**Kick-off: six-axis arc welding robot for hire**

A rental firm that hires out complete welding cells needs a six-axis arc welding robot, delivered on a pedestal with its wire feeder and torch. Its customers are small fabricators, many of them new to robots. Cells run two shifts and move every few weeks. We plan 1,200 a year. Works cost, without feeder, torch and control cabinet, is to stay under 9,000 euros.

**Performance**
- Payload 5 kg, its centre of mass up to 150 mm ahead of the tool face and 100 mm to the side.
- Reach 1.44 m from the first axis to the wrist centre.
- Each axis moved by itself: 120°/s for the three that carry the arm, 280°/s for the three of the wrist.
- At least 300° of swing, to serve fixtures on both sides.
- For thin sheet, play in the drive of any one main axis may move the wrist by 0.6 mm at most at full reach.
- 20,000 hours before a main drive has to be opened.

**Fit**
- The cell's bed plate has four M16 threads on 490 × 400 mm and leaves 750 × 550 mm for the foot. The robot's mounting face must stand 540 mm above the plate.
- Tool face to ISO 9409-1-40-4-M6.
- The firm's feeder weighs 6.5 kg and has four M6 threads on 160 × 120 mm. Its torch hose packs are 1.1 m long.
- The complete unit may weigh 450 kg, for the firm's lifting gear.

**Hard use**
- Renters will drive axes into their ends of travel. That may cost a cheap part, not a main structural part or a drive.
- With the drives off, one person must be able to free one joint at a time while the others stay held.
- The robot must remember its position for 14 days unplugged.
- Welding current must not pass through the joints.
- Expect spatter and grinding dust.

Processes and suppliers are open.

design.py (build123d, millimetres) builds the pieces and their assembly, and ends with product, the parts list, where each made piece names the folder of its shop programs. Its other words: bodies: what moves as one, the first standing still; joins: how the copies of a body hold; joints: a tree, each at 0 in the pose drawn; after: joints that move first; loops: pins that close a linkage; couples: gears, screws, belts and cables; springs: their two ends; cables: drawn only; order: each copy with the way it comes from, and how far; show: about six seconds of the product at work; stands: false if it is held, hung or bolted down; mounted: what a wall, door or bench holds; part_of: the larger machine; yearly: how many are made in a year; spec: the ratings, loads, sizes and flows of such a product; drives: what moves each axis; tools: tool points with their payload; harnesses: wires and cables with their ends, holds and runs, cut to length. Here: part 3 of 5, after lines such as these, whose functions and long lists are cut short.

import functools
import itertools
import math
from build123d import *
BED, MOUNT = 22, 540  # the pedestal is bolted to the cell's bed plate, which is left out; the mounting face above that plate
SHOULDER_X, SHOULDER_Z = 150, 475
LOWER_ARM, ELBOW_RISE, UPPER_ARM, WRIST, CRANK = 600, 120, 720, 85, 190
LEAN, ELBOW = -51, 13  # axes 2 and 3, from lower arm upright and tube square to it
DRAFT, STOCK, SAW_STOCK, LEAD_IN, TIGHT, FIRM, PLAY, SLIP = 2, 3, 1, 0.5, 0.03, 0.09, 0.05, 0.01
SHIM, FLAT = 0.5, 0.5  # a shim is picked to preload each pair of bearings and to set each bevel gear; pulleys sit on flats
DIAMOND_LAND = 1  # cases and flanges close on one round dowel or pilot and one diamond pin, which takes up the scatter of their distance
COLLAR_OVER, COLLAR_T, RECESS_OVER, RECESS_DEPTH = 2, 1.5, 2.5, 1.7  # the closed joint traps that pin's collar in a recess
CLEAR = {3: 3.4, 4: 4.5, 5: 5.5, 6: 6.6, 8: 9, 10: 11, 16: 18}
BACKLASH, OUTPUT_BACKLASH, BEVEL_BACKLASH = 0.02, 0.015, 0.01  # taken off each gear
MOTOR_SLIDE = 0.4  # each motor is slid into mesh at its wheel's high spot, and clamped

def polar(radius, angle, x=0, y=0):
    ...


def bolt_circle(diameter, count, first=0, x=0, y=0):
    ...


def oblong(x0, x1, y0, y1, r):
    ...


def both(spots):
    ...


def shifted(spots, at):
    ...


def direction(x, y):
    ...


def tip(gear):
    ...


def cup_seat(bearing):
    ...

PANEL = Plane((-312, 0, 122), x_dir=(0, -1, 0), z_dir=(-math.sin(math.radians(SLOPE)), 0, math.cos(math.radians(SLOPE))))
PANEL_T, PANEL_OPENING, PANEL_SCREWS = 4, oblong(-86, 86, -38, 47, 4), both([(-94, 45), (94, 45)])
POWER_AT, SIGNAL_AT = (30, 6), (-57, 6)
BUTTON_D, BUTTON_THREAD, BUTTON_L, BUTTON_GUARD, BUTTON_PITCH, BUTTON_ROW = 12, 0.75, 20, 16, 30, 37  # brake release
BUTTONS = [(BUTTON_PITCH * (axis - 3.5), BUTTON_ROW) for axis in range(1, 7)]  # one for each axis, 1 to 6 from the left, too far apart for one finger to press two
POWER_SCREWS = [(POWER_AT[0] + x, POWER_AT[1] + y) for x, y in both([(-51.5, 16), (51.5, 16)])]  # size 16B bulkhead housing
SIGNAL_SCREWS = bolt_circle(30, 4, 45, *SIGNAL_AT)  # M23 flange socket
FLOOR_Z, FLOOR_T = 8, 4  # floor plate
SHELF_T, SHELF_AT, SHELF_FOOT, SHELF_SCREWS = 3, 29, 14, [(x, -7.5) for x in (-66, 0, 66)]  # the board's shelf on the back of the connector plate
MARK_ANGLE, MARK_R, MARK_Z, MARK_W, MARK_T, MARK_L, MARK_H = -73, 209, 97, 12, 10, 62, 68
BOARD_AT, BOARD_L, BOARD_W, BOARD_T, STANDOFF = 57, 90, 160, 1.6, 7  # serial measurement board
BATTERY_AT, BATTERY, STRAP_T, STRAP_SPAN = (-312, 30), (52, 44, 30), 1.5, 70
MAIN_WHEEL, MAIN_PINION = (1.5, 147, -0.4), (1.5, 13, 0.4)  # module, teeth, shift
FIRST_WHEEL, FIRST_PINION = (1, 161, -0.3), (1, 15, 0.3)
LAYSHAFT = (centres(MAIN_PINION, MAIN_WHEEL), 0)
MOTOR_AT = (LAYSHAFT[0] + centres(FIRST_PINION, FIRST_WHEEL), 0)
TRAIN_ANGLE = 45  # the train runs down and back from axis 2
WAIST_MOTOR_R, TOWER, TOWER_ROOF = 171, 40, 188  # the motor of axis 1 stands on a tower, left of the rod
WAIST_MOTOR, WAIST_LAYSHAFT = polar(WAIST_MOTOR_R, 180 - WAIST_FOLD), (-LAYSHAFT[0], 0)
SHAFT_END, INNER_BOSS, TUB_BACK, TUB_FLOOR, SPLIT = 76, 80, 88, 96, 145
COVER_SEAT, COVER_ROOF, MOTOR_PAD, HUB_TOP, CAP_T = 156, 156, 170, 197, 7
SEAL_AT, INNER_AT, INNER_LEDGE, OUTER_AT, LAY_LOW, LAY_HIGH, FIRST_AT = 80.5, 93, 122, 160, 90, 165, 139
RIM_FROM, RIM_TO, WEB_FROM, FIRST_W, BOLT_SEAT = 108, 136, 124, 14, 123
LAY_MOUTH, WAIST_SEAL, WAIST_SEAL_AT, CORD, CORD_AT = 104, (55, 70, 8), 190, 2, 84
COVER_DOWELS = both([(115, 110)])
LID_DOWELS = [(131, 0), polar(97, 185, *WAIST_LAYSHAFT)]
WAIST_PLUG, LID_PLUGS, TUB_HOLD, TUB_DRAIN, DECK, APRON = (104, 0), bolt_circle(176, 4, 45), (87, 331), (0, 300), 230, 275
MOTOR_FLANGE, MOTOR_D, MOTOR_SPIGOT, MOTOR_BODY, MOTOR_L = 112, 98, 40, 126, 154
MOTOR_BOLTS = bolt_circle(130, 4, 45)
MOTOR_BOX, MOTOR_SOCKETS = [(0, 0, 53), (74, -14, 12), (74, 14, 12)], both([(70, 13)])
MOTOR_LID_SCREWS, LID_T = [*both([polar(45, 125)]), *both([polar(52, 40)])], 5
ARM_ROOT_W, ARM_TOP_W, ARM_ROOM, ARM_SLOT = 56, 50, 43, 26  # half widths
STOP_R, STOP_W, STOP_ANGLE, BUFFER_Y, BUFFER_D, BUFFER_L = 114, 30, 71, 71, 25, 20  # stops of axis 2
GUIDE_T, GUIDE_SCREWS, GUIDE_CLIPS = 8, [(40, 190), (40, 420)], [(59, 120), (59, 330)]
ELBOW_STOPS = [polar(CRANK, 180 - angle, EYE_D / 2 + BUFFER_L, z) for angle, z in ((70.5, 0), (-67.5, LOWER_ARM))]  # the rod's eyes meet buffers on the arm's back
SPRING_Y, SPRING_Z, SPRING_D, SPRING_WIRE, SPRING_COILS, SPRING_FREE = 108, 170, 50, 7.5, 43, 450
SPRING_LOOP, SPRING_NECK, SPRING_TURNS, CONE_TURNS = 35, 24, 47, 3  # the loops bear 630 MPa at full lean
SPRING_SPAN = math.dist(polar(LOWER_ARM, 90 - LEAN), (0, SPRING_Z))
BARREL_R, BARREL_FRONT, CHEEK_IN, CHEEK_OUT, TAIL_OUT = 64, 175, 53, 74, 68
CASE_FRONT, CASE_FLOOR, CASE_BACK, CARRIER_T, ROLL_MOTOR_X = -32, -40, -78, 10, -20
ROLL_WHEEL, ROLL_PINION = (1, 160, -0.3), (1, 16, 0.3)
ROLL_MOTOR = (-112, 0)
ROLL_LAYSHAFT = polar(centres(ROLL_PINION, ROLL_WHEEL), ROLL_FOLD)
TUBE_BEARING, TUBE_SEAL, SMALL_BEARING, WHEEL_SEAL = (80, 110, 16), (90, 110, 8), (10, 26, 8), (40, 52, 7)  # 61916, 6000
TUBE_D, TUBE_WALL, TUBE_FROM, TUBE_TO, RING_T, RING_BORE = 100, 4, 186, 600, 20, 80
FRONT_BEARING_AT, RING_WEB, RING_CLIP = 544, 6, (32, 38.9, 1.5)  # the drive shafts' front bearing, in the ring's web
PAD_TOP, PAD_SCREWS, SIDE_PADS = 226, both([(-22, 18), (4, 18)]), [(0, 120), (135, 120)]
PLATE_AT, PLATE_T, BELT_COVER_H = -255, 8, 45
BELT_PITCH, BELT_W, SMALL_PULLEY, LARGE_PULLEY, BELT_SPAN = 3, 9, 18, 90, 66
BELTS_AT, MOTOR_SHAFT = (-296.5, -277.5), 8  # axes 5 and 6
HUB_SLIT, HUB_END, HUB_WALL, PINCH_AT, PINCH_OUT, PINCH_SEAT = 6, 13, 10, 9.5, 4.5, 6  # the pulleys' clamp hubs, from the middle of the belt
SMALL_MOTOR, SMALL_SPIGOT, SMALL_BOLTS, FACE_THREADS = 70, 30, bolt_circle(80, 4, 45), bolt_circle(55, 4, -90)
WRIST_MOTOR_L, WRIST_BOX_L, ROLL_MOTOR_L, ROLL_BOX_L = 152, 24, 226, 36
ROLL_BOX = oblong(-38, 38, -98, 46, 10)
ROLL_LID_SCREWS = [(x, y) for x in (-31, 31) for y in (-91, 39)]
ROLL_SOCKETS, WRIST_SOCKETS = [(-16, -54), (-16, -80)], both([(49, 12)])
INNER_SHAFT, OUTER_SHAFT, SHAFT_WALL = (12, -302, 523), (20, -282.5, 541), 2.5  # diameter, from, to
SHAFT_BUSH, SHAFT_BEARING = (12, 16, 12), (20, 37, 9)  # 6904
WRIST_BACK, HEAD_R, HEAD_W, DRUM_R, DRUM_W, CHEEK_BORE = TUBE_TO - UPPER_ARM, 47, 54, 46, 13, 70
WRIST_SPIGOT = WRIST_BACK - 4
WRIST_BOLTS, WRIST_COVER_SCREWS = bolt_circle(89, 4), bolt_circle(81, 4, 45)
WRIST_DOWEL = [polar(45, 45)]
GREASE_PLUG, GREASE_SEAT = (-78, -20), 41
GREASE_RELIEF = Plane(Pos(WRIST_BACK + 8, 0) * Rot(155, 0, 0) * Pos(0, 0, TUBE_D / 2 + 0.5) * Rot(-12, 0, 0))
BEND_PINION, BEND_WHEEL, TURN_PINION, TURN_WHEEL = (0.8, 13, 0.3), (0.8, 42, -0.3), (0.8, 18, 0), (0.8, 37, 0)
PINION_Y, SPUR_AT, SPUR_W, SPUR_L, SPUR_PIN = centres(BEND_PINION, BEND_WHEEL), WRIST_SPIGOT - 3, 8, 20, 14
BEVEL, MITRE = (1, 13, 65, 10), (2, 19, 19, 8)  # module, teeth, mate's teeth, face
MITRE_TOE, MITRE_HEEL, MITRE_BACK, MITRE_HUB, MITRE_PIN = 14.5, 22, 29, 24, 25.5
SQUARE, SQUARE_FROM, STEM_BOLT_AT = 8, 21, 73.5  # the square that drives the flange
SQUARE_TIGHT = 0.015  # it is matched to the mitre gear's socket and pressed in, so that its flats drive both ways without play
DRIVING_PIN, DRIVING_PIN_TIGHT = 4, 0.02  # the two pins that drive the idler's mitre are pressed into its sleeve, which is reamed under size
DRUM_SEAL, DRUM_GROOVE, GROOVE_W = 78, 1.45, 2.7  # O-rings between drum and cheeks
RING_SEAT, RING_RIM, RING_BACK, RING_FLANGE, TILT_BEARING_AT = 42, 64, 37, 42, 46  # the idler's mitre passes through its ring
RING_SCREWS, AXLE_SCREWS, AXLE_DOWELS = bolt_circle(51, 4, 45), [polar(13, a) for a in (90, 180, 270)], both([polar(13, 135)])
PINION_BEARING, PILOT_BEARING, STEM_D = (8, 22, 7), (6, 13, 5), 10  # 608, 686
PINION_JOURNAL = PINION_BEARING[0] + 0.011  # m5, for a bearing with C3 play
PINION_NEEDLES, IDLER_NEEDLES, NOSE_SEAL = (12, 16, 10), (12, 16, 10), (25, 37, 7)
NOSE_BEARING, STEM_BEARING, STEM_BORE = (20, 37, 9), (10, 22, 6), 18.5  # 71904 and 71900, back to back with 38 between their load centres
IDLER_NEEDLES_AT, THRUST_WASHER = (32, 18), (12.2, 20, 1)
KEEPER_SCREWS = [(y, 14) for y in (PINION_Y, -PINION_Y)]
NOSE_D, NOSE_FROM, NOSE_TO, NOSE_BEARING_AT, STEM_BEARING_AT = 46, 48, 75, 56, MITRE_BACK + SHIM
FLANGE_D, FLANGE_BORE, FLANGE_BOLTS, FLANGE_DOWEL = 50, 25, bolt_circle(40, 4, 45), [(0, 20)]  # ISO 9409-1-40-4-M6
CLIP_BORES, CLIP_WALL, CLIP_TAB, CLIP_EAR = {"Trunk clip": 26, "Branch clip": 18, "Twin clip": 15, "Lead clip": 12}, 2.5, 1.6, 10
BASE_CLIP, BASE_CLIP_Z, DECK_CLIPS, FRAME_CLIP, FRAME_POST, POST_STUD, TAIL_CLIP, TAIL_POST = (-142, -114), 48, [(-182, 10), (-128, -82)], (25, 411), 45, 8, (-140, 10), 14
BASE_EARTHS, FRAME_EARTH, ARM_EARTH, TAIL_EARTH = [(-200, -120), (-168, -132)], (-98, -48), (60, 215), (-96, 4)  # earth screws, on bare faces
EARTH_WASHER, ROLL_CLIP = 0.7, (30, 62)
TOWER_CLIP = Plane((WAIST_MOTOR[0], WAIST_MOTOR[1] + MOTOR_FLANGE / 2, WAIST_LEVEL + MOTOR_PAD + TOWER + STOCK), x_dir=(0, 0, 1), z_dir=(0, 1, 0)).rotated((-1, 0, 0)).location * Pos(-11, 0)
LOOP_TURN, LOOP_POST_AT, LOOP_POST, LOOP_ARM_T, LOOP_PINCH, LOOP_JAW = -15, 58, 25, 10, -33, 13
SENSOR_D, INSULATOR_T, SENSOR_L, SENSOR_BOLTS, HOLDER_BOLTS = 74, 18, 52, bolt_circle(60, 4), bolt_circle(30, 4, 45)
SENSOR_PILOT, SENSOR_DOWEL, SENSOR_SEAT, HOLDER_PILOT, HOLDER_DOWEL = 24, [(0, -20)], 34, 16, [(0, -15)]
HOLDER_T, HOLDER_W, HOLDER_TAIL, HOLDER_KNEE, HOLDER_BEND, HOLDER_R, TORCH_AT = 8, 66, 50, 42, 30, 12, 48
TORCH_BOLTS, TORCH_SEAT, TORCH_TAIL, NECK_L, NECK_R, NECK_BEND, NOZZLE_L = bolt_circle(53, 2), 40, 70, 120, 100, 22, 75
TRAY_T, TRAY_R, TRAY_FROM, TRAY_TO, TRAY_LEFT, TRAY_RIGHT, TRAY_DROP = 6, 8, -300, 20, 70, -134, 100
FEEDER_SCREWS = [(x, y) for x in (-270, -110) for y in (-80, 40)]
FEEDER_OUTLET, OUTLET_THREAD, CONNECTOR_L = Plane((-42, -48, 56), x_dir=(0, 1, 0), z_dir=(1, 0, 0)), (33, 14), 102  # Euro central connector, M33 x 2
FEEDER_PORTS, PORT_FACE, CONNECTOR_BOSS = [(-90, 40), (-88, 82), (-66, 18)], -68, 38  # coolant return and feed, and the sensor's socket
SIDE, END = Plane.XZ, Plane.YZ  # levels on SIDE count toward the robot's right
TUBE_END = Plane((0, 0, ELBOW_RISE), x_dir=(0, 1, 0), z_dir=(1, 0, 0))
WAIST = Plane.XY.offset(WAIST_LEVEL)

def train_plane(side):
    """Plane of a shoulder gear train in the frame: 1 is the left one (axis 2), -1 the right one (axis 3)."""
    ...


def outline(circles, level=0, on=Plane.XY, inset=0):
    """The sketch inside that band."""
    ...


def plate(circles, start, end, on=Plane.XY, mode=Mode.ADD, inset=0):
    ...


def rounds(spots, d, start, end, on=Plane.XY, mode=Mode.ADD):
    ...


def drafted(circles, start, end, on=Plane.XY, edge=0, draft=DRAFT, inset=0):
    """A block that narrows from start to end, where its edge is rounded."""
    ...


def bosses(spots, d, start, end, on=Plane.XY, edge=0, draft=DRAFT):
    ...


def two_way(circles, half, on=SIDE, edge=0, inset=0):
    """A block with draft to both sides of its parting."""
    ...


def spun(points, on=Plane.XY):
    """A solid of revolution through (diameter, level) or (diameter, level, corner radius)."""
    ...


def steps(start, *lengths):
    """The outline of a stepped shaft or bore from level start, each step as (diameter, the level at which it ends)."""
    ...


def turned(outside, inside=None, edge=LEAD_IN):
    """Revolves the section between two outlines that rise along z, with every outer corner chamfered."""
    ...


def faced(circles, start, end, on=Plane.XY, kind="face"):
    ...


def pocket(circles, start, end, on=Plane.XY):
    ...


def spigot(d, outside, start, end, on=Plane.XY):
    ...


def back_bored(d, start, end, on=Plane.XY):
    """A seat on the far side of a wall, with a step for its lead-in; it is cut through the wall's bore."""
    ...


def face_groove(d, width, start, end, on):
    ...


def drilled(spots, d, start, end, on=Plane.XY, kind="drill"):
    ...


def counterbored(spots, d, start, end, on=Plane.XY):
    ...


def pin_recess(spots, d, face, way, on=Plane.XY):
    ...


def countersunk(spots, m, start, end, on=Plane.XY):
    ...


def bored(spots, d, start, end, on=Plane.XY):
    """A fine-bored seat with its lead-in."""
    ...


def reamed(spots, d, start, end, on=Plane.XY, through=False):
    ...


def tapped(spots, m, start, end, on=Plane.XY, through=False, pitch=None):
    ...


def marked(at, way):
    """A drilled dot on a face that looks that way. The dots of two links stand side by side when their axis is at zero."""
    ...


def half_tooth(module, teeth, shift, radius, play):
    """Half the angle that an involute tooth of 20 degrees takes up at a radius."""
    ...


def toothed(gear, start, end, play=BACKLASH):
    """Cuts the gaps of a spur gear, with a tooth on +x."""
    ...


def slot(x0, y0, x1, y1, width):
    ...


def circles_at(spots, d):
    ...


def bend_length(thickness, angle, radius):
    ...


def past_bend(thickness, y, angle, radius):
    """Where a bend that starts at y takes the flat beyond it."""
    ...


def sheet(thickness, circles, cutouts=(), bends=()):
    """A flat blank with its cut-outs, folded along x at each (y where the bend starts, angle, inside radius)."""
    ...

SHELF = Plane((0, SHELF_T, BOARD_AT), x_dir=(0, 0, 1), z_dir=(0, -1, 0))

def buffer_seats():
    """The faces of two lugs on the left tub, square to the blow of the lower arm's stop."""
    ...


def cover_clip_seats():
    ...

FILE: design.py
def make_bend_pinion():
    back = UPPER_ARM + SPUR_AT - SPUR_W - 1
    with BuildPart() as pinion:
        turned(steps(INNER_SHAFT[2] - 20, (8 + TIGHT, back), (tip(BEND_PINION), back + SPUR_W + 2), (7.5, UPPER_ARM + WRIST_SPIGOT), (PILOT_BEARING[0], UPPER_ARM + WRIST_SPIGOT + PILOT_BEARING[2])), edge=0.3)
        toothed(BEND_PINION, back, back + SPUR_W + 2)
    return pinion.part


def make_turn_pinion():
    """Its own ground journal, ahead of the press fit, slides in the front bearing."""
    back, start = UPPER_ARM + SPUR_AT - SPUR_L - 1, OUTER_SHAFT[2] - 14
    front, lead_in = UPPER_ARM + SPUR_AT - SPUR_W - 1.3, FRONT_BEARING_AT + SHAFT_BEARING[2] + 3
    with BuildPart() as pinion:
        turned([*steps(start, (SHAFT_BUSH[1] + TIGHT, OUTER_SHAFT[2]), (SHAFT_BEARING[0] - SLIP, lead_in)), *steps(lead_in + 4, (12, back), (tip(TURN_PINION), front))], steps(start, (8.5, front)), edge=0.3)
        toothed(TURN_PINION, back, front)
    return pinion.part


# ---- Wrist
def wrist_wheel(gear):
    with BuildPart() as wheel:
        turned(steps(0, (tip(gear), SPUR_W), (15, SPUR_L)), steps(0, (PINION_BEARING[0], SPUR_L)), edge=0.3)
        drilled([(0, SPUR_PIN)], 3, 7.5, -7.5, END.rotated((0, 0, 180 / gear[1])))  # in line with a tooth gap
        toothed(gear, 0, SPUR_W)
    return wheel.part


def make_bend_wheel():
    return wrist_wheel(BEND_WHEEL)


def make_turn_wheel():
    return wrist_wheel(TURN_WHEEL)


def wrist_fork_pins():
    """Cored holes for the pinions and for grease."""
    return bosses(bolt_circle(2 * PINION_Y, 2), 14, WRIST_SPIGOT - 32, -72, END, edge=2, draft=0.5) + bosses(bolt_circle(49, 2, 90), 24, WRIST_SPIGOT - 32, -68, END, edge=5, draft=0.5)


@functools.cache
def wrist_fork_casting():
    with BuildPart() as fork:
        add(spun([(0, WRIST_SPIGOT - 2), (TUBE_D, WRIST_SPIGOT - 2), (TUBE_D, -62, 30), (84, -18), (0, -18)], END))
        for way in (1, -1):  # clearance for the nose at full bend
            plate([(-20, way * 28, 0), (-20, way * 60, 0), (-61, way * 60, 0), (-43, way * 32, 4)][::way], -27, 27, SIDE, Mode.SUBTRACT)
        rounds([(0, 0)], 2 * HEAD_R, -HEAD_W - 2, HEAD_W + 2, SIDE)
        plate(oblong(WRIST_BACK + 1, WRIST_BACK + 11, -4, 4, 2), -TUBE_D / 2 - 3, TUBE_D / 2 + 3)
        plate(oblong(-HEAD_R - 7.5, HEAD_R + 14, 1.2 - DRUM_W, DRUM_W - 1.2, 9), -TUBE_D, TUBE_D, mode=Mode.SUBTRACT)
        add(wrist_fork_pins(), mode=Mode.SUBTRACT)
    return fork.part


def make_wrist_fork():
    shafts = [(PINION_Y, 0), (-PINION_Y, 0)]
    with BuildPart() as fork:
        add(wrist_fork_casting())
        faced([(0, 0, 60)], WRIST_SPIGOT - 2, WRIST_SPIGOT, END)
        spigot(RING_BORE - PLAY, TUBE_D + 2, WRIST_SPIGOT, WRIST_BACK, END)
        bored(shafts, cup_seat(PINION_BEARING), WRIST_SPIGOT, WRIST_SPIGOT + PINION_BEARING[2], END)
        reamed(shafts, PINION_NEEDLES[1] - 0.02, WRIST_SPIGOT + PINION_BEARING[2], -30, END, through=True)  # R6, for drawn cups in aluminium
        bored([(0, 0)], cup_seat(PILOT_BEARING), WRIST_SPIGOT, WRIST_SPIGOT + PILOT_BEARING[2], END)
        counterbored([(0, 0)], 10.5, WRIST_SPIGOT + PILOT_BEARING[2], WRIST_SPIGOT + PILOT_BEARING[2] + 1, END)
        tapped(KEEPER_SCREWS, 4, WRIST_SPIGOT, WRIST_SPIGOT + 9, END)
        drilled(WRIST_BOLTS, CLEAR[5], WRIST_BACK, WRIST_BACK + 15, END)
        reamed(WRIST_DOWEL, 4, WRIST_BACK, WRIST_BACK + 6, END)
        pin_recess(WRIST_DOWEL, 4, WRIST_BACK, 1, END)
        counterbored([GREASE_PLUG], 10, TUBE_D / 2, GREASE_SEAT, SIDE)
        tapped([GREASE_PLUG], 6, GREASE_SEAT, GREASE_SEAT - 10, SIDE)
        drilled([GREASE_PLUG], 5, GREASE_SEAT, 8, SIDE)
        tapped([(0, 0)], 6, 0, -12, GREASE_RELIEF)
        drilled([(0, 0)], 5, 0, -24, GREASE_RELIEF)
        marked((0, -DRUM_W - 5, HEAD_R), (0, 0, 1))
        for way in (1, -1):
            for on in (SIDE, Plane.XY):
                pocket(oblong(WRIST_BACK + 14, WRIST_BACK + 52, -7.5, 7.5, 3.2), way * TUBE_D / 2, way * 40, on)
            faced([(0, 0, 52)], way * (HEAD_W + 2), way * HEAD_W, SIDE)
            bored([(0, 0)], CHEEK_BORE, way * HEAD_W, way * (DRUM_W - 1), SIDE)
            tapped(WRIST_COVER_SCREWS, 3, way * HEAD_W, way * (HEAD_W - 8), SIDE)
            pocket(oblong(-HEAD_R - 9, HEAD_R + 14, -DRUM_W - 0.3, DRUM_W + 0.3, 10.5), way * TUBE_D / 2, -way)
    return fork.part


@functools.cache
def tilt_housing_casting():
    with BuildPart() as housing:
        rounds([(0, 0)], 2 * DRUM_R, -DRUM_W - 1, DRUM_W + 1, SIDE)
        plate(oblong(-DRUM_W + 1, DRUM_W - 1, -19, 19, 6), 30, NOSE_FROM + 1, END)
        add(spun([(0, NOSE_FROM), (NOSE_D, NOSE_FROM, 2), (NOSE_D, NOSE_TO + 1), (0, NOSE_TO + 1)], END))
    return housing.part


def make_tilt_housing():
    with BuildPart() as housing:
        add(tilt_housing_casting())
        for way in (1, -1):
            pocket([(0, 0, DRUM_R + 1)], way * (DRUM_W + 1), way * DRUM_W, SIDE)
            pocket(oblong(11, MITRE_BACK + 1, -MITRE_HEEL, MITRE_HEEL, 3.2), way * DRUM_W, -way * 0.5, SIDE)
            face_groove(DRUM_SEAL, GROOVE_W, way * DRUM_W, way * (DRUM_W - DRUM_GROOVE), SIDE)
        pocket([(0, 0, 17)], DRUM_W, DRUM_W - 2, SIDE)
        reamed([(0, 0)], IDLER_NEEDLES[0], -DRUM_W, DRUM_W - 2, SIDE, through=True)
        tapped(AXLE_SCREWS, 5, -DRUM_W, -2, SIDE)
        reamed(AXLE_DOWELS, 5, -DRUM_W, -4, SIDE)
        faced([(0, 0, 30)], NOSE_TO + 1, NOSE_TO, END)
        bored([(0, 0)], cup_seat(NOSE_BEARING), NOSE_TO, NOSE_BEARING_AT, END)
        counterbored([(0, 0)], 32, NOSE_BEARING_AT, NOSE_BEARING_AT - 3, END)
        counterbored([(0, 0)], STEM_BORE, NOSE_BEARING_AT - 3, MITRE_BACK - 2, END)
        back_bored(cup_seat(STEM_BEARING), STEM_BEARING_AT - 1, STEM_BEARING_AT + STEM_BEARING[2], END)
        marked((0, 5 - DRUM_W, DRUM_R), (0, 0, 1))
        marked((NOSE_TO - 4, -NOSE_D / 2, 0), (0, -1, 0))
    return housing.part


def make_tilt_axle():
    """A shoulder bears on each of its two bearings."""
    shoulder = TILT_BEARING_AT - SHIM
    with BuildPart() as axle:
        turned(steps(-HEAD_W + 0.5, (SMALL_BEARING[0], -shoulder), (IDLER_NEEDLES[0], DRUM_W), (RING_SEAT - TIGHT, RING_BACK), (RING_RIM, RING_FLANGE), (14, shoulder), (SMALL_BEARING[0], HEAD_W - 0.5)), edge=0.3)
        pocket(oblong(11, 35, -26, 26, 10.5), DRUM_W, MITRE_HEEL)  # room for the flange's mitre gear
        counterbored(AXLE_SCREWS, 9.5, RING_FLANGE, DRUM_W + 16)
        drilled(AXLE_SCREWS, CLEAR[5], DRUM_W + 16, DRUM_W)
        reamed(AXLE_DOWELS, 5, RING_FLANGE, DRUM_W, through=True)
        countersunk(RING_SCREWS, 4, RING_FLANGE, RING_BACK)
    return axle.part


def make_idler_sleeve():
    end = TILT_BEARING_AT - 2 * SHIM - THRUST_WASHER[2] - 0.03
    with BuildPart() as sleeve:
        turned(steps(MITRE_HEEL, (RING_SEAT - TIGHT, RING_BACK), (RING_RIM, RING_FLANGE), (22, end)), steps(MITRE_HEEL, (MITRE_HUB, MITRE_BACK), (IDLER_NEEDLES[1], IDLER_NEEDLES_AT[0] + IDLER_NEEDLES[2]), (13, end)))
        countersunk(RING_SCREWS, 4, RING_FLANGE, RING_BACK)
        for way in (1, -1):
            reamed([(0, MITRE_PIN)], DRIVING_PIN - DRIVING_PIN_TIGHT, way * RING_SEAT / 2, way * (MITRE_HUB / 2 - 2), END, through=True)
    return sleeve.part


def make_wrist_cover():
    top = HEAD_W + 6
    with BuildPart() as cover:
        turned([*steps(TILT_BEARING_AT, (CHEEK_BORE - TIGHT, HEAD_W), (2 * HEAD_R, top - 3.5)), (2 * HEAD_R - 2, top - 1.2), (2 * HEAD_R - 6, top)],
               steps(TILT_BEARING_AT, (cup_seat(SMALL_BEARING), HEAD_W), (21, HEAD_W + 0.5), (0, top - 1), (36, top)))
        pocket(slot(0, 0, 16, 0, 4), TILT_BEARING_AT, HEAD_W + 1.5)  # leads the grease past the bearing to the gears
        tapped([(0, 0)], 6, top - 1, HEAD_W, through=True)
        countersunk(WRIST_COVER_SCREWS, 3, top, HEAD_W)
    return cover.part


def make_stem_sleeve():
    """It stands between the inner rings, and is picked by length so that the stem bolt preloads the pair by 150 N."""
    start = STEM_BEARING_AT + STEM_BEARING[2]
    with BuildPart() as sleeve:
        turned(steps(start, (13.5, start + 1.5), (STEM_BORE - 1, NOSE_BEARING_AT - 2), (24, NOSE_BEARING_AT)), steps(start, (STEM_D + PLAY, NOSE_BEARING_AT)), edge=0.2)
    return sleeve.part


def make_tool_flange():
    """A square takes the torque, and a bolt down the stem draws the mitre gear, the sleeve and both inner rings tight."""
    start, shoulder = SQUARE_FROM, NOSE_BEARING_AT + NOSE_BEARING[2]
    with BuildPart() as flange:
        turned(steps(start, (STEM_D, NOSE_BEARING_AT + 0.5), (NOSE_BEARING[0], shoulder), (NOSE_SEAL[0], NOSE_TO + 1), (FLANGE_D, WRIST)),
               [(0, start), (0, WRIST - 6), *steps(WRIST - 6, (FLANGE_BORE, WRIST))])
        tapped(FLANGE_BOLTS, 6, WRIST, NOSE_TO + 1, through=True)
        reamed(FLANGE_DOWEL, 6, WRIST, NOSE_TO + 1, through=True)
        counterbored([(0, 0)], 9.5, WRIST - 6, STEM_BOLT_AT)
        for mouth in (STEM_BOLT_AT, start):
            drilled([(0, 0)], CLEAR[5], mouth, NOSE_FROM)
        for angle in range(0, 360, 90):
            pocket(oblong((SQUARE + SQUARE_TIGHT) / 2, 16, -9, 9, 3.2), start, MITRE_BACK + 1, Plane.XY.rotated((0, 0, angle)))
        marked((-FLANGE_D / 2, 0, NOSE_TO + 5), (-1, 0, 0))
    return flange.part


# ---- Welding gear
def make_insulator():
    with BuildPart() as insulator:
        turned(steps(-4, (FLANGE_BORE - PLAY, 0), (SENSOR_D, INSULATOR_T), (SENSOR_PILOT - PLAY, INSULATOR_T + 3)), edge=1)
        counterbored(FLANGE_BOLTS, 13, INSULATOR_T, 5)
        drilled(FLANGE_BOLTS, CLEAR[6], 5, 0)
        tapped(SENSOR_BOLTS, 5, INSULATOR_T, INSULATOR_T - 12)  # blind, to keep the welding current off the flange
        reamed(FLANGE_DOWEL, 6, 0, 7)
        reamed(SENSOR_DOWEL, 4, INSULATOR_T, INSULATOR_T - 6)
    return insulator.part

TORCH_Y = HOLDER_KNEE + bend_length(HOLDER_T, HOLDER_BEND, HOLDER_R) + TORCH_AT


def make_torch_holder():
    half = HOLDER_W / 2
    with BuildPart() as holder:
        sheet(HOLDER_T, [(6 - half, 6 - HOLDER_TAIL, 6), (half - 6, 6 - HOLDER_TAIL, 6), (0, TORCH_Y, half)],
              circles_at(HOLDER_BOLTS, CLEAR[6]) + circles_at([(0, TORCH_Y)], TORCH_SEAT + 0.5), [(HOLDER_KNEE, HOLDER_BEND, HOLDER_R)])
        tapped(shifted(TORCH_BOLTS, (0, TORCH_Y)), 5, HOLDER_T, 0, Plane(past_bend(HOLDER_T, HOLDER_KNEE, HOLDER_BEND, HOLDER_R)), through=True)
        reamed([(0, 0)], HOLDER_PILOT, HOLDER_T, -5, through=True)
        reamed(HOLDER_DOWEL, 4, HOLDER_T, -2, through=True)
        tapped([(y, HOLDER_T / 2) for y in (-32, 0, 32)], 4, -half, 7 - half, END)  # for a seam sensor
    return holder.part


def make_feeder_tray():
    """Drawn upside down: the deck lies on z = 0 to TRAY_T and the skirt rises."""
    knee = -TRAY_RIGHT - TRAY_R - TRAY_T
    low = knee + bend_length(TRAY_T, 90, TRAY_R)
    high = low + TRAY_DROP
    plan = [(TRAY_FROM + 8, 8 - TRAY_LEFT, 8), (-90, 8 - TRAY_LEFT, 8), (TRAY_TO - 8, -24, 8), (TRAY_TO - 8, 24, 8), (-84, 100, -10), (-102, high - 8, 8), (TRAY_FROM + 8, high - 8, 8)]
    windows = [[(-160, low + 20, 6), (-114, low + 20, 6), (-114, high - 20, 6), (-176, high - 20, 6)], [(-280, low + 20, 6), (-188, low + 20, 6), (-204, high - 20, 6), (-280, high - 20, 6)]]
    with BuildPart() as tray:
        sheet(TRAY_T, plan, windows + circles_at(PAD_SCREWS, CLEAR[8]) + circles_at([(x, -y) for x, y in FEEDER_SCREWS], CLEAR[6]), [(knee, 90, TRAY_R)])
    return tray.part


# ---- Bought parts
def ring(bore, outside, width, start=0):
    return spun([(bore, start), (outside, start), (outside, start + width), (bore, start + width)])


@functools.cache
def screw(standard, m, length):
    """ISO 4762 cap screw, ISO 7380 button head or ISO 10642 countersunk screw; ISO 4026 set screw."""
    head, key = {3: (5.5, 2.5), 4: (7, 3), 5: (8.5, 4), 6: (10, 5), 8: (13, 6), 10: (16, 8), 16: (24, 14)}[m]
    small_key = {3: 2, 4: 2.5, 5: 3, 6: 4, 8: 5}.get(m)
    crown, key = {"ISO4762": ([(m, 0), (head, 0), (head, 0.9 * m), (head - 0.2 * m, m)], key), "ISO7380": ([(m, 0), (1.8 * m, 0), (1.8 * m, 0.1 * m), (1.4 * m, 0.4 * m), (0.85 * m, 0.55 * m)], small_key),
                  "ISO10642": ([(m, -0.62 * m), (2.24 * m, 0)], small_key), "ISO4026": ([(m, 0)], m / 2)}[standard]
    top = crown[-1][1]
    socket = Pos(0, 0, top) * Face(Wire.make_polygon(bolt_circle(key / math.cos(math.pi / 6), 6)))
    return spun([(0, -length), (m - 0.8, -length), (m, 0.4 - length), *crown, (0, top)]).cut(Solid.extrude(socket, (0, 0, -0.5 * m)))


def nut(m, corners, height):
    return Solid.extrude(Face(Wire.make_polygon(bolt_circle(corners, 6)), [Wire.make_circle(m / 2)]), (0, 0, height))


def standoff(length):
    """A hexagon spacer with an M6 thread in its top, on z = 0, and a stud at its foot."""
    with BuildPart() as post:
        with BuildSketch():
            RegularPolygon(5, 6, major_radius=False)
        extrude(amount=-length)
        rounds([(0, 0)], 6, -length, -length - POST_STUD)
        rounds([(0, 0)], 6, 0, -10, mode=Mode.SUBTRACT)
    return post.part


def dowel(d, length):
    return spun([(0, 0), (d - 0.6, 0), (d, 0.6), (d, length - 0.6), (d - 0.6, length), (0, length)])


def diamond_pin(d, head, shank):
    """Its shank is pressed in up to the collar, at z = 0; its head is relieved along x and bears on two lands."""
    with BuildPart() as pin:
        with BuildSketch():
            Polygon((0.35 * d, 0), (DIAMOND_LAND / 2, d / 2), (-DIAMOND_LAND / 2, d / 2), (-0.35 * d, 0), (-DIAMOND_LAND / 2, -d / 2), (DIAMOND_LAND / 2, -d / 2))
        extrude(amount=head)
        add(dowel(d - TIGHT, head), mode=Mode.INTERSECT)
        rounds([(0, 0)], d + COLLAR_OVER, 0, COLLAR_T)
        add(dowel(d + TIGHT / 2, shank + 1).moved(Pos(0, 0, -shank)))
    return pin.part


def race(size, inner, taper=False):
    """The inner or the outer ring of a bearing that stands on z = 0; a taper bearing's cone is drawn with its rollers, and its cup has its back down."""
    bore, outside, width = size
    wall = outside - bore
    if taper:
        cone = [(bore, 0.06 * width), (outside - 0.43 * wall, 0.06 * width), (outside - 0.17 * wall, 0.8 * width), (bore + 0.42 * wall, 0.86 * width), (bore + 0.42 * wall, width), (bore, width)]
        return spun(cone if inner else [(outside - 0.451 * wall + 0.08, 0), (outside, 0), (outside, 0.8 * width), (outside - 0.17 * wall + 0.08, 0.8 * width)])
    track = [(bore + 0.32 * wall, 0), (bore + 0.32 * wall, 0.3 * width), (bore + 0.2 * wall, width / 2), (bore + 0.32 * wall, 0.7 * width), (bore + 0.32 * wall, width)]
    if inner:
        return spun([(bore, 0), *track, (bore, width)])
    shield = [(d + 0.08, min(max(z, 0.3), width - 0.3)) for d, z in track]
    return spun([(outside - 0.3 * wall, 0.3), (outside - 0.3 * wall, 0), (outside, 0), (outside, width), (outside - 0.3 * wall, width), (outside - 0.3 * wall, width - 0.3), *shield[::-1]])


def needle_cup(size):
    """A drawn cup is oversize until it is pressed in."""
    bore, outside, width = size
    return ring(bore + TIGHT, outside + 0.04, width)


def lip_seal(size):
    bore, outside, width = size
    return spun([(bore + 3, 0), (outside, 0), (outside, width), (outside - 3, width), (outside - 3, 1.5), (bore + 5, 1.5), (bore + 3, width - 1), (bore + 1, width - 1), (bore, width - 2), (bore, width - 3)])


def o_ring(bore):
    return Solid.make_torus((bore + CORD) / 2, CORD / 2)


def buffer():
    return spun([(0, -10), *steps(-10, (6, 0), (BUFFER_D, BUFFER_L)), (0, BUFFER_L)])


def parallel_key(width, length):
    return Solid.extrude(outline(slot(0, width / 2, 0, length - width / 2, width), 0, END), (width, 0, 0))


def circlip(bore, outside, width):
    with BuildPart() as clip:
        add(ring(bore, outside, width))
        plate(oblong(0, outside, -outside / 12, outside / 12, 0), 0, width, mode=Mode.SUBTRACT)
    return clip.part


def oil_plug():
    with BuildPart() as plug:
        add(spun([(0, -12), (16, -12), (16, 0), (21, 0), (21, 3), (0, 3)]))
        with BuildSketch(Plane.XY.offset(3)):
            RegularPolygon(4, 6, major_radius=False)
        extrude(amount=-7.5, mode=Mode.SUBTRACT)
    return plug.part


def p_clip(bore):
    """A rubber-lined clip: its screw is on the origin and the cables run along y."""
    with BuildPart() as clip:
        eye = [(-bore / 2 - CLIP_EAR, bore / 2 + CLIP_WALL)]
        rounds(eye, bore + 2 * CLIP_WALL - 0.4, -7.5, 7.5, SIDE)
        plate(oblong(eye[0][0], 8, -7.5, 7.5, 0), 0, CLIP_TAB)
        rounds(eye, bore, -8, 8, SIDE, Mode.SUBTRACT)
        rounds([(0, 0)], 6.4, 0, CLIP_TAB, mode=Mode.SUBTRACT)
    return clip.part


def main_motor():
    """Housing with flange, connection box and sockets; the flange face is z = 0."""
    with BuildPart() as motor:
        plate(oblong(-MOTOR_FLANGE / 2, MOTOR_FLANGE / 2, -MOTOR_FLANGE / 2, MOTOR_FLANGE / 2, 11), 0, 13)
        rounds([(0, 0)], MOTOR_SPIGOT - TIGHT, -6, 0)
        rounds([(0, 0)], MOTOR_D, 0, MOTOR_BODY)
        plate(oblong(-11, 11, -52, 52, 3), 0, MOTOR_BODY)
        plate(MOTOR_BOX, MOTOR_BODY, MOTOR_L)
        rounds(both([polar(51, 125)]), 10, MOTOR_BODY, MOTOR_L)  # ribs at the lid's screws
        plate(oblong(-18, 18, -53, 0, 2), 60, 88)  # pad of the rating plate
        rounds(MOTOR_SOCKETS, 19, MOTOR_BODY - 8, MOTOR_BODY)
        rounds(MOTOR_BOLTS, CLEAR[8], 0, 13, mode=Mode.SUBTRACT)
        rounds(MOTOR_LID_SCREWS, 4, MOTOR_L - 10, MOTOR_L, mode=Mode.SUBTRACT)
        add(spun([(0, -6), *steps(-6, (20, 14), (88, 118), (20, 130), (56, MOTOR_L)), (0, MOTOR_L)]), mode=Mode.SUBTRACT)
    return motor.part


def main_rotor(rise=0):
    low = FIRST_AT - MOTOR_PAD - rise - 1
    with BuildPart() as rotor:
        turned(steps(low, (tip(FIRST_PINION), low + FIRST_W + 2), (12.5, -7 - rise), (20 - PLAY, 14.1), (26, 22), (47, 80), (26, 117.9), (20 - PLAY, 134), (29, 150)), edge=0.3)
        toothed(FIRST_PINION, low, low + FIRST_W + 2)
    return rotor.part


def small_motor(length, box, box_length, sockets, rim=0):
    half = SMALL_MOTOR / 2
    with BuildPart() as motor:
        plate(oblong(-half - rim, half, -half - rim, half + rim, 6), 0, 12)
        plate(oblong(1 - half, half - 1, 1 - half, half - 1, 16), 0, length)
        plate(oblong(-half, half, -half, half, 12), 0, 34)
        for angle in range(0, 360, 90):
            plate(oblong(22, 45, 22, 45, 5), 12, length - box_length - 10, Plane.XY.rotated((0, 0, angle)), Mode.SUBTRACT)
        rounds([(0, 0)], SMALL_SPIGOT - TIGHT, -3, 0)
        plate(box, length - box_length, length)
        rounds(sockets, 17, length - box_length - 6, length - box_length)
        add(spun([(0, -3), *steps(-3, (12, 14), (58, 112), (12, 122), (38, 146)), (0, 146)]), mode=Mode.SUBTRACT)
    return motor.part


def roll_motor():
    box = ROLL_MOTOR_L - ROLL_BOX_L
    with BuildPart() as motor:
        add(small_motor(ROLL_MOTOR_L, ROLL_BOX, ROLL_BOX_L, ROLL_SOCKETS, rim=3))
        plate(oblong(-36, 36, -36, 36, 8), box - 10, box)
        extrude(outline(ROLL_BOX, box + 16, inset=-1) - outline(ROLL_BOX, box + 16, inset=0.8), 1, dir=(0, 0, 1), mode=Mode.SUBTRACT)  # seam
        rounds(SMALL_BOLTS, 5 + 2 * MOTOR_SLIDE, 0, 12, mode=Mode.SUBTRACT)
        rounds(ROLL_LID_SCREWS, 4, ROLL_MOTOR_L - 10, ROLL_MOTOR_L, mode=Mode.SUBTRACT)
    return motor.part


def wrist_motor():
    with BuildPart() as motor:
        add(small_motor(WRIST_MOTOR_L, oblong(-35, 60, -35, 35, 12), WRIST_BOX_L, WRIST_SOCKETS))
        rounds(SMALL_BOLTS, 7, 12, 16)  # heads of the end shield's screws
        rounds(FACE_THREADS, 5, 0, 11, mode=Mode.SUBTRACT)
    return motor.part


def small_rotor(start, *nose, pinion=None):
    with BuildPart() as rotor:
        turned(steps(start, *nose, (12 - PLAY, 14.1), (17, 20), (29, 76), (17, 111.9), (12 - PLAY, 126), (19, 142)), edge=0.3)
        if pinion:
            toothed(pinion, start, nose[0][1])
        else:
            plate(oblong(nose[0][0] / 2 - FLAT, 10, -5, 5, 0), start, -8, mode=Mode.SUBTRACT)
    return rotor.part


def pitch_diameter(teeth):
    return teeth * BELT_PITCH / math.pi


def pulley(teeth, bore):
    """An HTD 3M pulley about the middle of its belt. An M4 screw draws its slit hub shut on the shaft, and its bore has the shaft's flat."""
    rim, half, hub, pinch = pitch_diameter(teeth) - 0.76, BELT_W / 2 + 0.3, bore + 2 * HUB_WALL, [(-bore / 2 - PINCH_OUT, PINCH_AT)]
    with BuildPart() as wheel:
        with BuildSketch(Plane.XY.offset(-half)):
            Circle(rim / 2)
            with PolarLocations(rim / 2 - 0.25, teeth):
                Circle(0.95, mode=Mode.SUBTRACT)
        extrude(amount=2 * half)
        rounds([(0, 0)], hub, half, HUB_END)
        if teeth == SMALL_PULLEY:
            rounds([(0, 0)], rim + 5, -half, -half - 0.7)
        with BuildSketch():
            Circle(bore / 2)
            split(bisect_by=END.offset(bore / 2 - FLAT), keep=Keep.BOTTOM)
        extrude(amount=HUB_END, both=True, mode=Mode.SUBTRACT)
        plate(oblong(-hub, 0, -hub, hub, 0), HUB_SLIT - 0.5, HUB_SLIT, mode=Mode.SUBTRACT)
        plate(oblong(-hub, 0, -0.5, 0.5, 0), HUB_SLIT, HUB_END, mode=Mode.SUBTRACT)
        plate(oblong(-hub, pinch[0][0] + 3.7, PINCH_SEAT, hub, 0), HUB_SLIT, HUB_END, mode=Mode.SUBTRACT)
        rounds(pinch, CLEAR[4], 0, -hub, SIDE, Mode.SUBTRACT)
        rounds(pinch, 4, 0, hub, SIDE, Mode.SUBTRACT)
    return wheel.part


def belt():
    pulleys = [(0, 0, pitch_diameter(LARGE_PULLEY) / 2), (BELT_SPAN, 0, pitch_diameter(SMALL_PULLEY) / 2)]
    with BuildPart() as loop:
        plate(pulleys, -BELT_W / 2, BELT_W / 2, inset=-0.85)
        plate(pulleys, -BELT_W / 2, BELT_W / 2, mode=Mode.SUBTRACT, inset=0.37)
    return loop.part


def bevel_teeth(module, teeth, mate, face, back):
    """A straight bevel gear with its apex on the origin; back goes on from the heel round to the bore."""
    cone, reach = math.atan2(teeth, mate), module * math.hypot(teeth, mate) / 2
    shift, toe, virtual = 0.4 * (mate - teeth) / max(teeth, mate), 1 - face / reach, teeth / math.cos(cone)

    def at(height, scale=1, turn=0):
        radius = virtual * module / 2 + height
        rise = radius * math.cos(turn) - virtual * module / 2
        return Vector(reach * math.sin(cone) + rise * math.cos(cone), radius * math.sin(turn), reach * math.cos(cone) - rise * math.sin(cone)) * scale

    heights = [module * (shift + k) for k in (-1.4, -0.5, 0, 0.5, 0.95)]
    flank = [(h, math.radians(half_tooth(module, virtual, shift, virtual * module / 2 + h, BEVEL_BACKLASH))) for h in heights]
    tooth = Solid.make_loft([Wire.make_polygon([at(h, scale, a) for h, a in flank] + [at(h, scale, -a) for h, a in flank[::-1]]) for scale in (0.999, toe + 0.001)], ruled=True)
    heel, nose = (at(module * (shift - 1.2), scale) for scale in (1, toe))
    body = spun([(2 * nose.X, nose.Z), (2 * heel.X, heel.Z), (back[0][0], heel.Z), *back, (back[-1][0], nose.Z)])
    return body.fuse(*(tooth.rotate(Axis.Z, 360 * k / teeth) for k in range(teeth)))


def bevel_pinion():
    shoulder = -WRIST_SPIGOT - PINION_BEARING[2]
    with BuildPart() as pinion:
        add(bevel_teeth(*BEVEL, [(PINION_NEEDLES[0], shoulder), *steps(shoulder, (PINION_JOURNAL, -WRIST_SPIGOT), (PINION_BEARING[0], SPUR_L - SPUR_AT)), (0, SPUR_L - SPUR_AT)]))
        rounds([(0, z - SPUR_AT) for z in (SPUR_PIN, SPUR_L - SPUR_PIN)], 3, -5, 5, END, Mode.SUBTRACT)  # a pin hole for either wheel
    return pinion.part


def bevel_ring():
    module, pinion, teeth, face = BEVEL
    with BuildPart() as gear:
        add(Pos(0, 0, PINION_Y) * bevel_teeth(module, teeth, pinion, face, [(RING_RIM, RING_BACK - PINION_Y), (RING_SEAT, RING_BACK - PINION_Y)]))
        rounds(RING_SCREWS, 4, RING_BACK - 6.5, RING_BACK, mode=Mode.SUBTRACT)
    return gear.part


def idler_mitre():
    with BuildPart() as gear:
        add(bevel_teeth(*MITRE, [(MITRE_HUB - TIGHT, MITRE_BACK), (IDLER_NEEDLES[1], MITRE_BACK)]))
        for way in (1, -1):
            rounds([(0, MITRE_PIN)], DRIVING_PIN, way * 8.5, way * MITRE_HUB, END, Mode.SUBTRACT)
    return gear.part


def flange_mitre():
    socket = oblong(-SQUARE / 2, SQUARE / 2, -SQUARE / 2, SQUARE / 2, 1)
    with BuildPart() as gear:
        add(bevel_teeth(*MITRE, [(MITRE_HUB, MITRE_BACK), (5, MITRE_BACK)]))
        plate(socket, SQUARE_FROM - 0.5, MITRE_BACK, mode=Mode.SUBTRACT)
        add(drafted(socket, MITRE_BACK - LEAD_IN, MITRE_BACK, draft=-30), mode=Mode.SUBTRACT)
    return gear.part


def brake_button():
    return spun([(0, -BUTTON_L), *steps(-BUTTON_L, (BUTTON_D - 1, -12), (BUTTON_D, 0), (BUTTON_GUARD, 7)), (12, 7), (12, 3), (13, 3), (13, 2), (0, 2)])


def button_plunger():
    return spun([(0, 2), *steps(2, (12.9, 3), (11.9, 6)), (0, 6)])


def power_socket():
    with BuildPart() as socket:
        plate(oblong(-56.5, 56.5, -21.5, 21.5, 4), 0, 4)
        plate(oblong(-46, 46, -21, 21, 4), 0, 28)
        plate(oblong(-42, 42, -17, 17, 2), -10, 0)
        plate(oblong(-43, 43, -18, 18, 3), 14, 28, mode=Mode.SUBTRACT)
        rounds([(-30, 18), (30, 18)], 6, -26, -20, SIDE)
        rounds([(-30, 18), (30, 18)], 6, 26, 20, SIDE)
        rounds(shifted(POWER_SCREWS, (-POWER_AT[0], -POWER_AT[1])), CLEAR[4], 0, 4, mode=Mode.SUBTRACT)
    return socket.part


def signal_socket():
    with BuildPart() as socket:
        plate(oblong(-14, 14, -14, 14, 3), 0, 3)
        add(spun([(0, -10), *steps(-10, (20, 8), (23, 22)), (19, 22), (19, 12), (0, 12)]))
        rounds(shifted(SIGNAL_SCREWS, (-SIGNAL_AT[0], -SIGNAL_AT[1])), CLEAR[3], 0, 3, mode=Mode.SUBTRACT)
    return socket.part


def battery():
    return Solid.extrude(outline(oblong(-BATTERY[1] / 2, BATTERY[1] / 2, 0, BATTERY[2], 7), -BATTERY[0] / 2, END), (BATTERY[0], 0, 0))


def wire_feeder():
    with BuildPart() as feeder:
        add(Pos(0, -20, 0) * two_way([(-282, 14, 14), (-92, 14, 14), (-100, 105, 24), (-160, 205, 44), (-256, 215, 40)], 88, edge=10, inset=-3))
        split(bisect_by=Plane.XY)
        add(drafted([(-272, 26, 12), (-104, 26, 12), (-108, 104, 20), (-162, 200, 36), (-252, 208, 32)], 100, 111, SIDE, edge=2))  # door
        rounds([(0, 0)], 58, -48, 0, FEEDER_OUTLET)
        rounds([(0, 0)], OUTLET_THREAD[0], 0, OUTLET_THREAD[1], FEEDER_OUTLET)
        rounds(FEEDER_PORTS, 16, -90, PORT_FACE, END)
        rounds(FEEDER_SCREWS, 6, 0, 14, mode=Mode.SUBTRACT)
    return feeder.part


def torch_connector():
    """The hose pack's plug with its ring nut; the coolant hoses and the sensor's lead leave by its boss."""
    d, depth = OUTLET_THREAD
    with BuildPart() as connector:
        turned(steps(0, (48, 22), (38, 28), (46, CONNECTOR_L - 8), (50, CONNECTOR_L)), [*steps(0, (d, depth + 1)), (0, depth + 1), (0, CONNECTOR_L)], edge=1.5)
        rounds(bolt_circle(52, 12), 7, 0, 22, mode=Mode.SUBTRACT)
        plate(oblong(-13, 13, 58, 92, 6), 0, -CONNECTOR_BOSS, SIDE)
    return connector.part


def collision_sensor():
    with BuildPart() as sensor:
        turned(steps(0, (SENSOR_D, SENSOR_L - 8), (46, SENSOR_L), (HOLDER_PILOT - TIGHT, SENSOR_L + 5)), edge=1.5)
        rounds([(0, 0)], SENSOR_PILOT, 0, 4, mode=Mode.SUBTRACT)
        rounds(SENSOR_DOWEL, 4, 0, 7, mode=Mode.SUBTRACT)
        rounds(HOLDER_DOWEL, 4, SENSOR_L - 7, SENSOR_L, mode=Mode.SUBTRACT)
        rounds(SENSOR_DOWEL, 4 + RECESS_OVER, 0, RECESS_DEPTH, mode=Mode.SUBTRACT)
        rounds(HOLDER_DOWEL, 4 + RECESS_OVER, SENSOR_L - RECESS_DEPTH, SENSOR_L, mode=Mode.SUBTRACT)
        rounds(SENSOR_BOLTS, CLEAR[5], 0, SENSOR_L, mode=Mode.SUBTRACT)
        rounds(SENSOR_BOLTS, 9.5, SENSOR_SEAT, SENSOR_L, mode=Mode.SUBTRACT)
        rounds(HOLDER_BOLTS, 6, SENSOR_L - 14, SENSOR_L, mode=Mode.SUBTRACT)
    return sensor.part


NOZZLE = Pos(0, -NECK_R, NECK_L) * Rot(NECK_BEND, 0, 0) * Pos(0, NECK_R, 0)


def torch():
    """The handle passes through the holder, and the neck points along z."""
    with BuildPart() as gun:
        add(spun([(0, -TORCH_TAIL), *steps(-TORCH_TAIL, (TORCH_SEAT, HOLDER_T), (64, HOLDER_T + 6), (26, 36), (16, NECK_L)), (0, NECK_L)]))
        revolve(outline([(0, 0, 8)], NECK_L), Axis((0, -NECK_R, NECK_L), (1, 0, 0)), NECK_BEND)
        add(NOZZLE * spun([(0, 0), (16, 0), (16, 8), (24, 10), (24, 58), (18, NOZZLE_L), (15, NOZZLE_L), (15, 55), (6, 55), (6, NOZZLE_L), (0, NOZZLE_L)]))
        rounds(TORCH_BOLTS, CLEAR[5], HOLDER_T, HOLDER_T + 6, mode=Mode.SUBTRACT)
    return gun.part


# ---- Where the links stand
ON_BED = Pos(0, 0, BED)
ON_BASE = ON_BED * Pos(0, 0, MOUNT)
ON_SHOULDER = ON_BASE * Pos(SHOULDER_X, 0, SHOULDER_Z)
ON_ARM = ON_SHOULDER * Rot(0, LEAN, 0)
ON_CRANK = ON_SHOULDER * Rot(0, LEAN + ELBOW, 0)
ON_ROD = ON_CRANK * Pos(-CRANK, 0, 0) * Rot(0, -ELBOW, 0)
ON_ELBOW = ON_ARM * Pos(0, 0, LOWER_ARM) * Rot(0, ELBOW, 0)
ON_TUBE = ON_ELBOW * TUBE_END.location
ON_WRIST = ON_ELBOW * Pos(UPPER_ARM, 0, ELBOW_RISE)
ON_NOSE = ON_WRIST * END.location
ON_HOLDER = ON_NOSE * Pos(0, 0, WRIST + INSULATOR_T + SENSOR_L)
ON_TORCH = ON_HOLDER * past_bend(HOLDER_T, HOLDER_KNEE, HOLDER_BEND, HOLDER_R) * Pos(0, TORCH_Y, 0)
ON_PANEL, ON_FLOOR = ON_BASE * PANEL.location * Pos(0, 0, PANEL_T), ON_BASE * Pos(0, 0, FLOOR_Z + FLOOR_T)
ON_BUTTONS = [ON_PANEL * Pos(*at) for at in BUTTONS]
ON_SHELF = ON_BASE * PANEL.location * Rot(180, 0, 0) * Pos(0, SHELF_AT)
ON_BOARD = ON_SHELF * SHELF.location * Pos(0, 0, STANDOFF)
ON_MARK = ON_BASE * Rot(0, 0, MARK_ANGLE) * Pos(MARK_R, 0, MARK_Z)
ON_TRAY = ON_ELBOW * Pos(0, 0, PAD_TOP + TRAY_T)
ON_OUTLET = ON_TRAY * FEEDER_OUTLET.location
RIGHT, LEFT, FLIP, ACROSS = Rot(90, 0, 0), Rot(-90, 0, 0), Rot(180, 0, 0), Rot(0, 90, 0)  # z turned to -y, +y, -z, +x
SIDES = (LEFT, RIGHT)


def up(z):
    return Pos(0, 0, z)


def turn(angle):
    return Rot(0, 0, angle)


def meshed(at, angle, gear, mate_at, mate):
    """The angle at which a gear meshes with one that stands at a given angle."""
    line = direction(mate_at[0] - at[0], mate_at[1] - at[1])
    return line + 180 + 180 / mate[1] - (angle - line) * gear[1] / mate[1]


# Axes 1, 2 and 3: the train's place, its pinion shaft, its motor, the motor's turn and the output wheel's
TRAINS = [ON_BASE * WAIST.location, ON_BASE * train_plane(1).location, ON_BASE * train_plane(-1).location]
LAYSHAFTS, MOTORS, MOTOR_TURNS = [WAIST_LAYSHAFT, LAYSHAFT, LAYSHAFT], [WAIST_MOTOR, MOTOR_AT, MOTOR_AT], [180, 0, 0]
MOTOR_LEVELS = [MOTOR_PAD + TOWER, MOTOR_PAD, MOTOR_PAD]
TRAIN_PINS = [(LID_DOWELS, SPLIT - 7, SPLIT), *[(COVER_DOWELS, SPLIT - 11, SPLIT + RECESS_DEPTH)] * 2]  # places, the dowel's end, the diamond pin's seat
CLOCKING_PINS = [(ON_TUBE, WRIST_DOWEL, TUBE_TO), (ON_NOSE, SENSOR_DOWEL, WRIST + INSULATOR_T), (ON_HOLDER, HOLDER_DOWEL, -RECESS_DEPTH)]
WHEEL_TURNS = [180, TRAIN_ANGLE + LEAN, -LEAN - ELBOW - TRAIN_ANGLE]  # each wheel's dowel lies under the intermediate wheel, which leaves all its bolts free
LAY_TURNS = [meshed((0, 0), a, MAIN_WHEEL, lay, MAIN_PINION) for a, lay in zip(WHEEL_TURNS, LAYSHAFTS)]
ON_WHEELS = [train * turn(a) for train, a in zip(TRAINS, WHEEL_TURNS)]
ON_LAYS = [train * Pos(*lay) * turn(a) for train, lay, a in zip(TRAINS, LAYSHAFTS, LAY_TURNS)]
ON_MOTORS = [train * Pos(*at, z) * turn(a) for train, at, z, a in zip(TRAINS, MOTORS, MOTOR_LEVELS, MOTOR_TURNS)]
ON_ROTORS = [train * Pos(*at, z) * turn(meshed(lay, a, FIRST_WHEEL, at, FIRST_PINION)) for train, at, z, lay, a in zip(TRAINS, MOTORS, MOTOR_LEVELS, LAYSHAFTS, LAY_TURNS)]
ROLL_TURN = meshed((0, 0), 0, ROLL_WHEEL, ROLL_LAYSHAFT, ROLL_PINION)
ON_ROLL_LAY = ON_TUBE * Pos(*ROLL_LAYSHAFT) * turn(ROLL_TURN)
ON_BELTS = [ON_TUBE * turn(a) * up(z) for a, z in zip((0, 180), BELTS_AT)]
ON_SMALL = [ON_TUBE * Pos(*ROLL_MOTOR, ROLL_MOTOR_X), *(ON_TUBE * turn(a) * Pos(BELT_SPAN, 0, PLATE_AT) for a in (0, 180))]
ON_PINIONS = [ON_NOSE * Pos(y, 0, 0) * FLIP for y in (PINION_Y, -PINION_Y)]
ON_SPURS = [ON_NOSE * Pos(PINION_Y, 0, SPUR_AT) * turn(180) * FLIP, ON_NOSE * Pos(-PINION_Y, 0, SPUR_AT - SPUR_L)]
ON_COLLARS = [ON_TUBE * up(PLATE_AT + SHAFT_BEARING[2]), ON_TUBE * up(PLATE_AT) * FLIP]
ON_BELT_COVER = ON_TUBE * up(PLATE_AT - PLATE_T) * FLIP
ON_PIVOTS = [ON_SHOULDER * up(SPRING_Z) * side for side in SIDES]
ON_STUBS = [ON_ELBOW * side for side in SIDES]
ON_CHEEKS = [ON_WRIST * side for side in SIDES]
ON_EYES = [ON_ROD * up(z) * RIGHT for z in (0, LOWER_ARM)]
SPRING_LEAN = math.degrees(math.asin(LOWER_ARM * math.sin(math.radians(LEAN)) / SPRING_SPAN))
# Each spring is hung so that its first turn leads away from the frame's lug
ON_SPRINGS = [ON_SHOULDER * Pos(0, y, SPRING_Z) * Rot(0, SPRING_LEAN, 0) * turn(a) * up(-SPRING_LOOP / 2) for y, a in ((SPRING_Y, 180), (-SPRING_Y, 0))]
ON_GUIDE = ON_ARM * RIGHT * up(-ARM_ROOM)
ON_LOOP_ARM, ON_DECK = ON_BASE * up(BASE_CLIP_Z + LOOP_POST) * turn(LOOP_TURN), TRAINS[0] * up(MOTOR_PAD + STOCK)
CLIPS = {  # the hold, its clip, the link that carries it, and its place
    "base": ("Trunk clip-1", "base", ON_BASE * Pos(*BASE_CLIP, BASE_CLIP_Z) * FLIP * turn(150)),
    "loop": ("Trunk clip-2", "frame", ON_LOOP_ARM * Pos(LOOP_POST_AT, 0, -LOOP_POST) * FLIP * turn(180 + LOOP_TURN)),
    "left": ("Twin clip-1", "frame", ON_DECK * Pos(*DECK_CLIPS[0], FRAME_POST) * turn(75)),
    "right": ("Lead clip-1", "frame", ON_DECK * Pos(*DECK_CLIPS[1], FRAME_POST) * turn(165)),
    "tower": ("Lead clip-2", "frame", ON_BASE * TOWER_CLIP),
    "shoulder": ("Branch clip-1", "frame", ON_BASE * RIGHT * Pos(*FRAME_CLIP, FRAME_POST - TUB_BACK) * turn(-90)),
    "root": ("Branch clip-2", "lower arm", ON_GUIDE * Pos(*GUIDE_CLIPS[0], GUIDE_T)),
    "arm": ("Branch clip-3", "lower arm", ON_GUIDE * Pos(*GUIDE_CLIPS[1], GUIDE_T)),
    "cheek": ("Lead clip-3", "upper arm", ON_ELBOW * RIGHT * Pos(*TAIL_CLIP, TAIL_OUT) * turn(-90)),
    "roll": ("Lead clip-4", "upper arm", ON_ELBOW * RIGHT * Pos(*ROLL_CLIP, CHEEK_OUT - 3) * turn(90)),
    "bend": ("Lead clip-5", "upper arm", ON_BELT_COVER * cover_clip_seats()[0] * turn(90)),
    "turn": ("Lead clip-6", "upper arm", ON_BELT_COVER * cover_clip_seats()[1] * turn(-90)),
    "rear": ("Twin clip-2", "upper arm", ON_BELT_COVER * cover_clip_seats()[2] * turn(-90)),
    "tail": ("Branch clip-4", "upper arm", ON_ELBOW * RIGHT * Pos(*TAIL_CLIP, TAIL_POST - CHEEK_IN) * turn(-90)),
}
ON_CLIPS = {hold: place for hold, (_, _, place) in CLIPS.items()}
CLIP_SCREWS = {hold: f"Clip screw-{k}" for k, hold in enumerate(CLIPS, 1) if hold != "tail"}
ON_BUFFERS = [*(ON_BASE * seat.location for seat in buffer_seats()), *(ON_ARM * Pos(x, 0, z) * Rot(0, -90, 0) for x, z in ELBOW_STOPS)]

ON_EARTHS = [*(ON_BASE * Pos(*at, BASE_CLIP_Z) * FLIP * turn(a) for at, a in zip(BASE_EARTHS, (180, -120))), ON_BASE * Pos(*FRAME_EARTH, DECK - 1) * turn(85),
             ON_GUIDE * Pos(*ARM_EARTH, GUIDE_T) * turn(-90), ON_ELBOW * RIGHT * Pos(*TAIL_EARTH, TAIL_OUT - 0.5)]  # each wire leaves along x


def at_spots(places, spots, level, way=Location()):
    return [place * Pos(x, y, level) * way for place in places for x, y in spots]
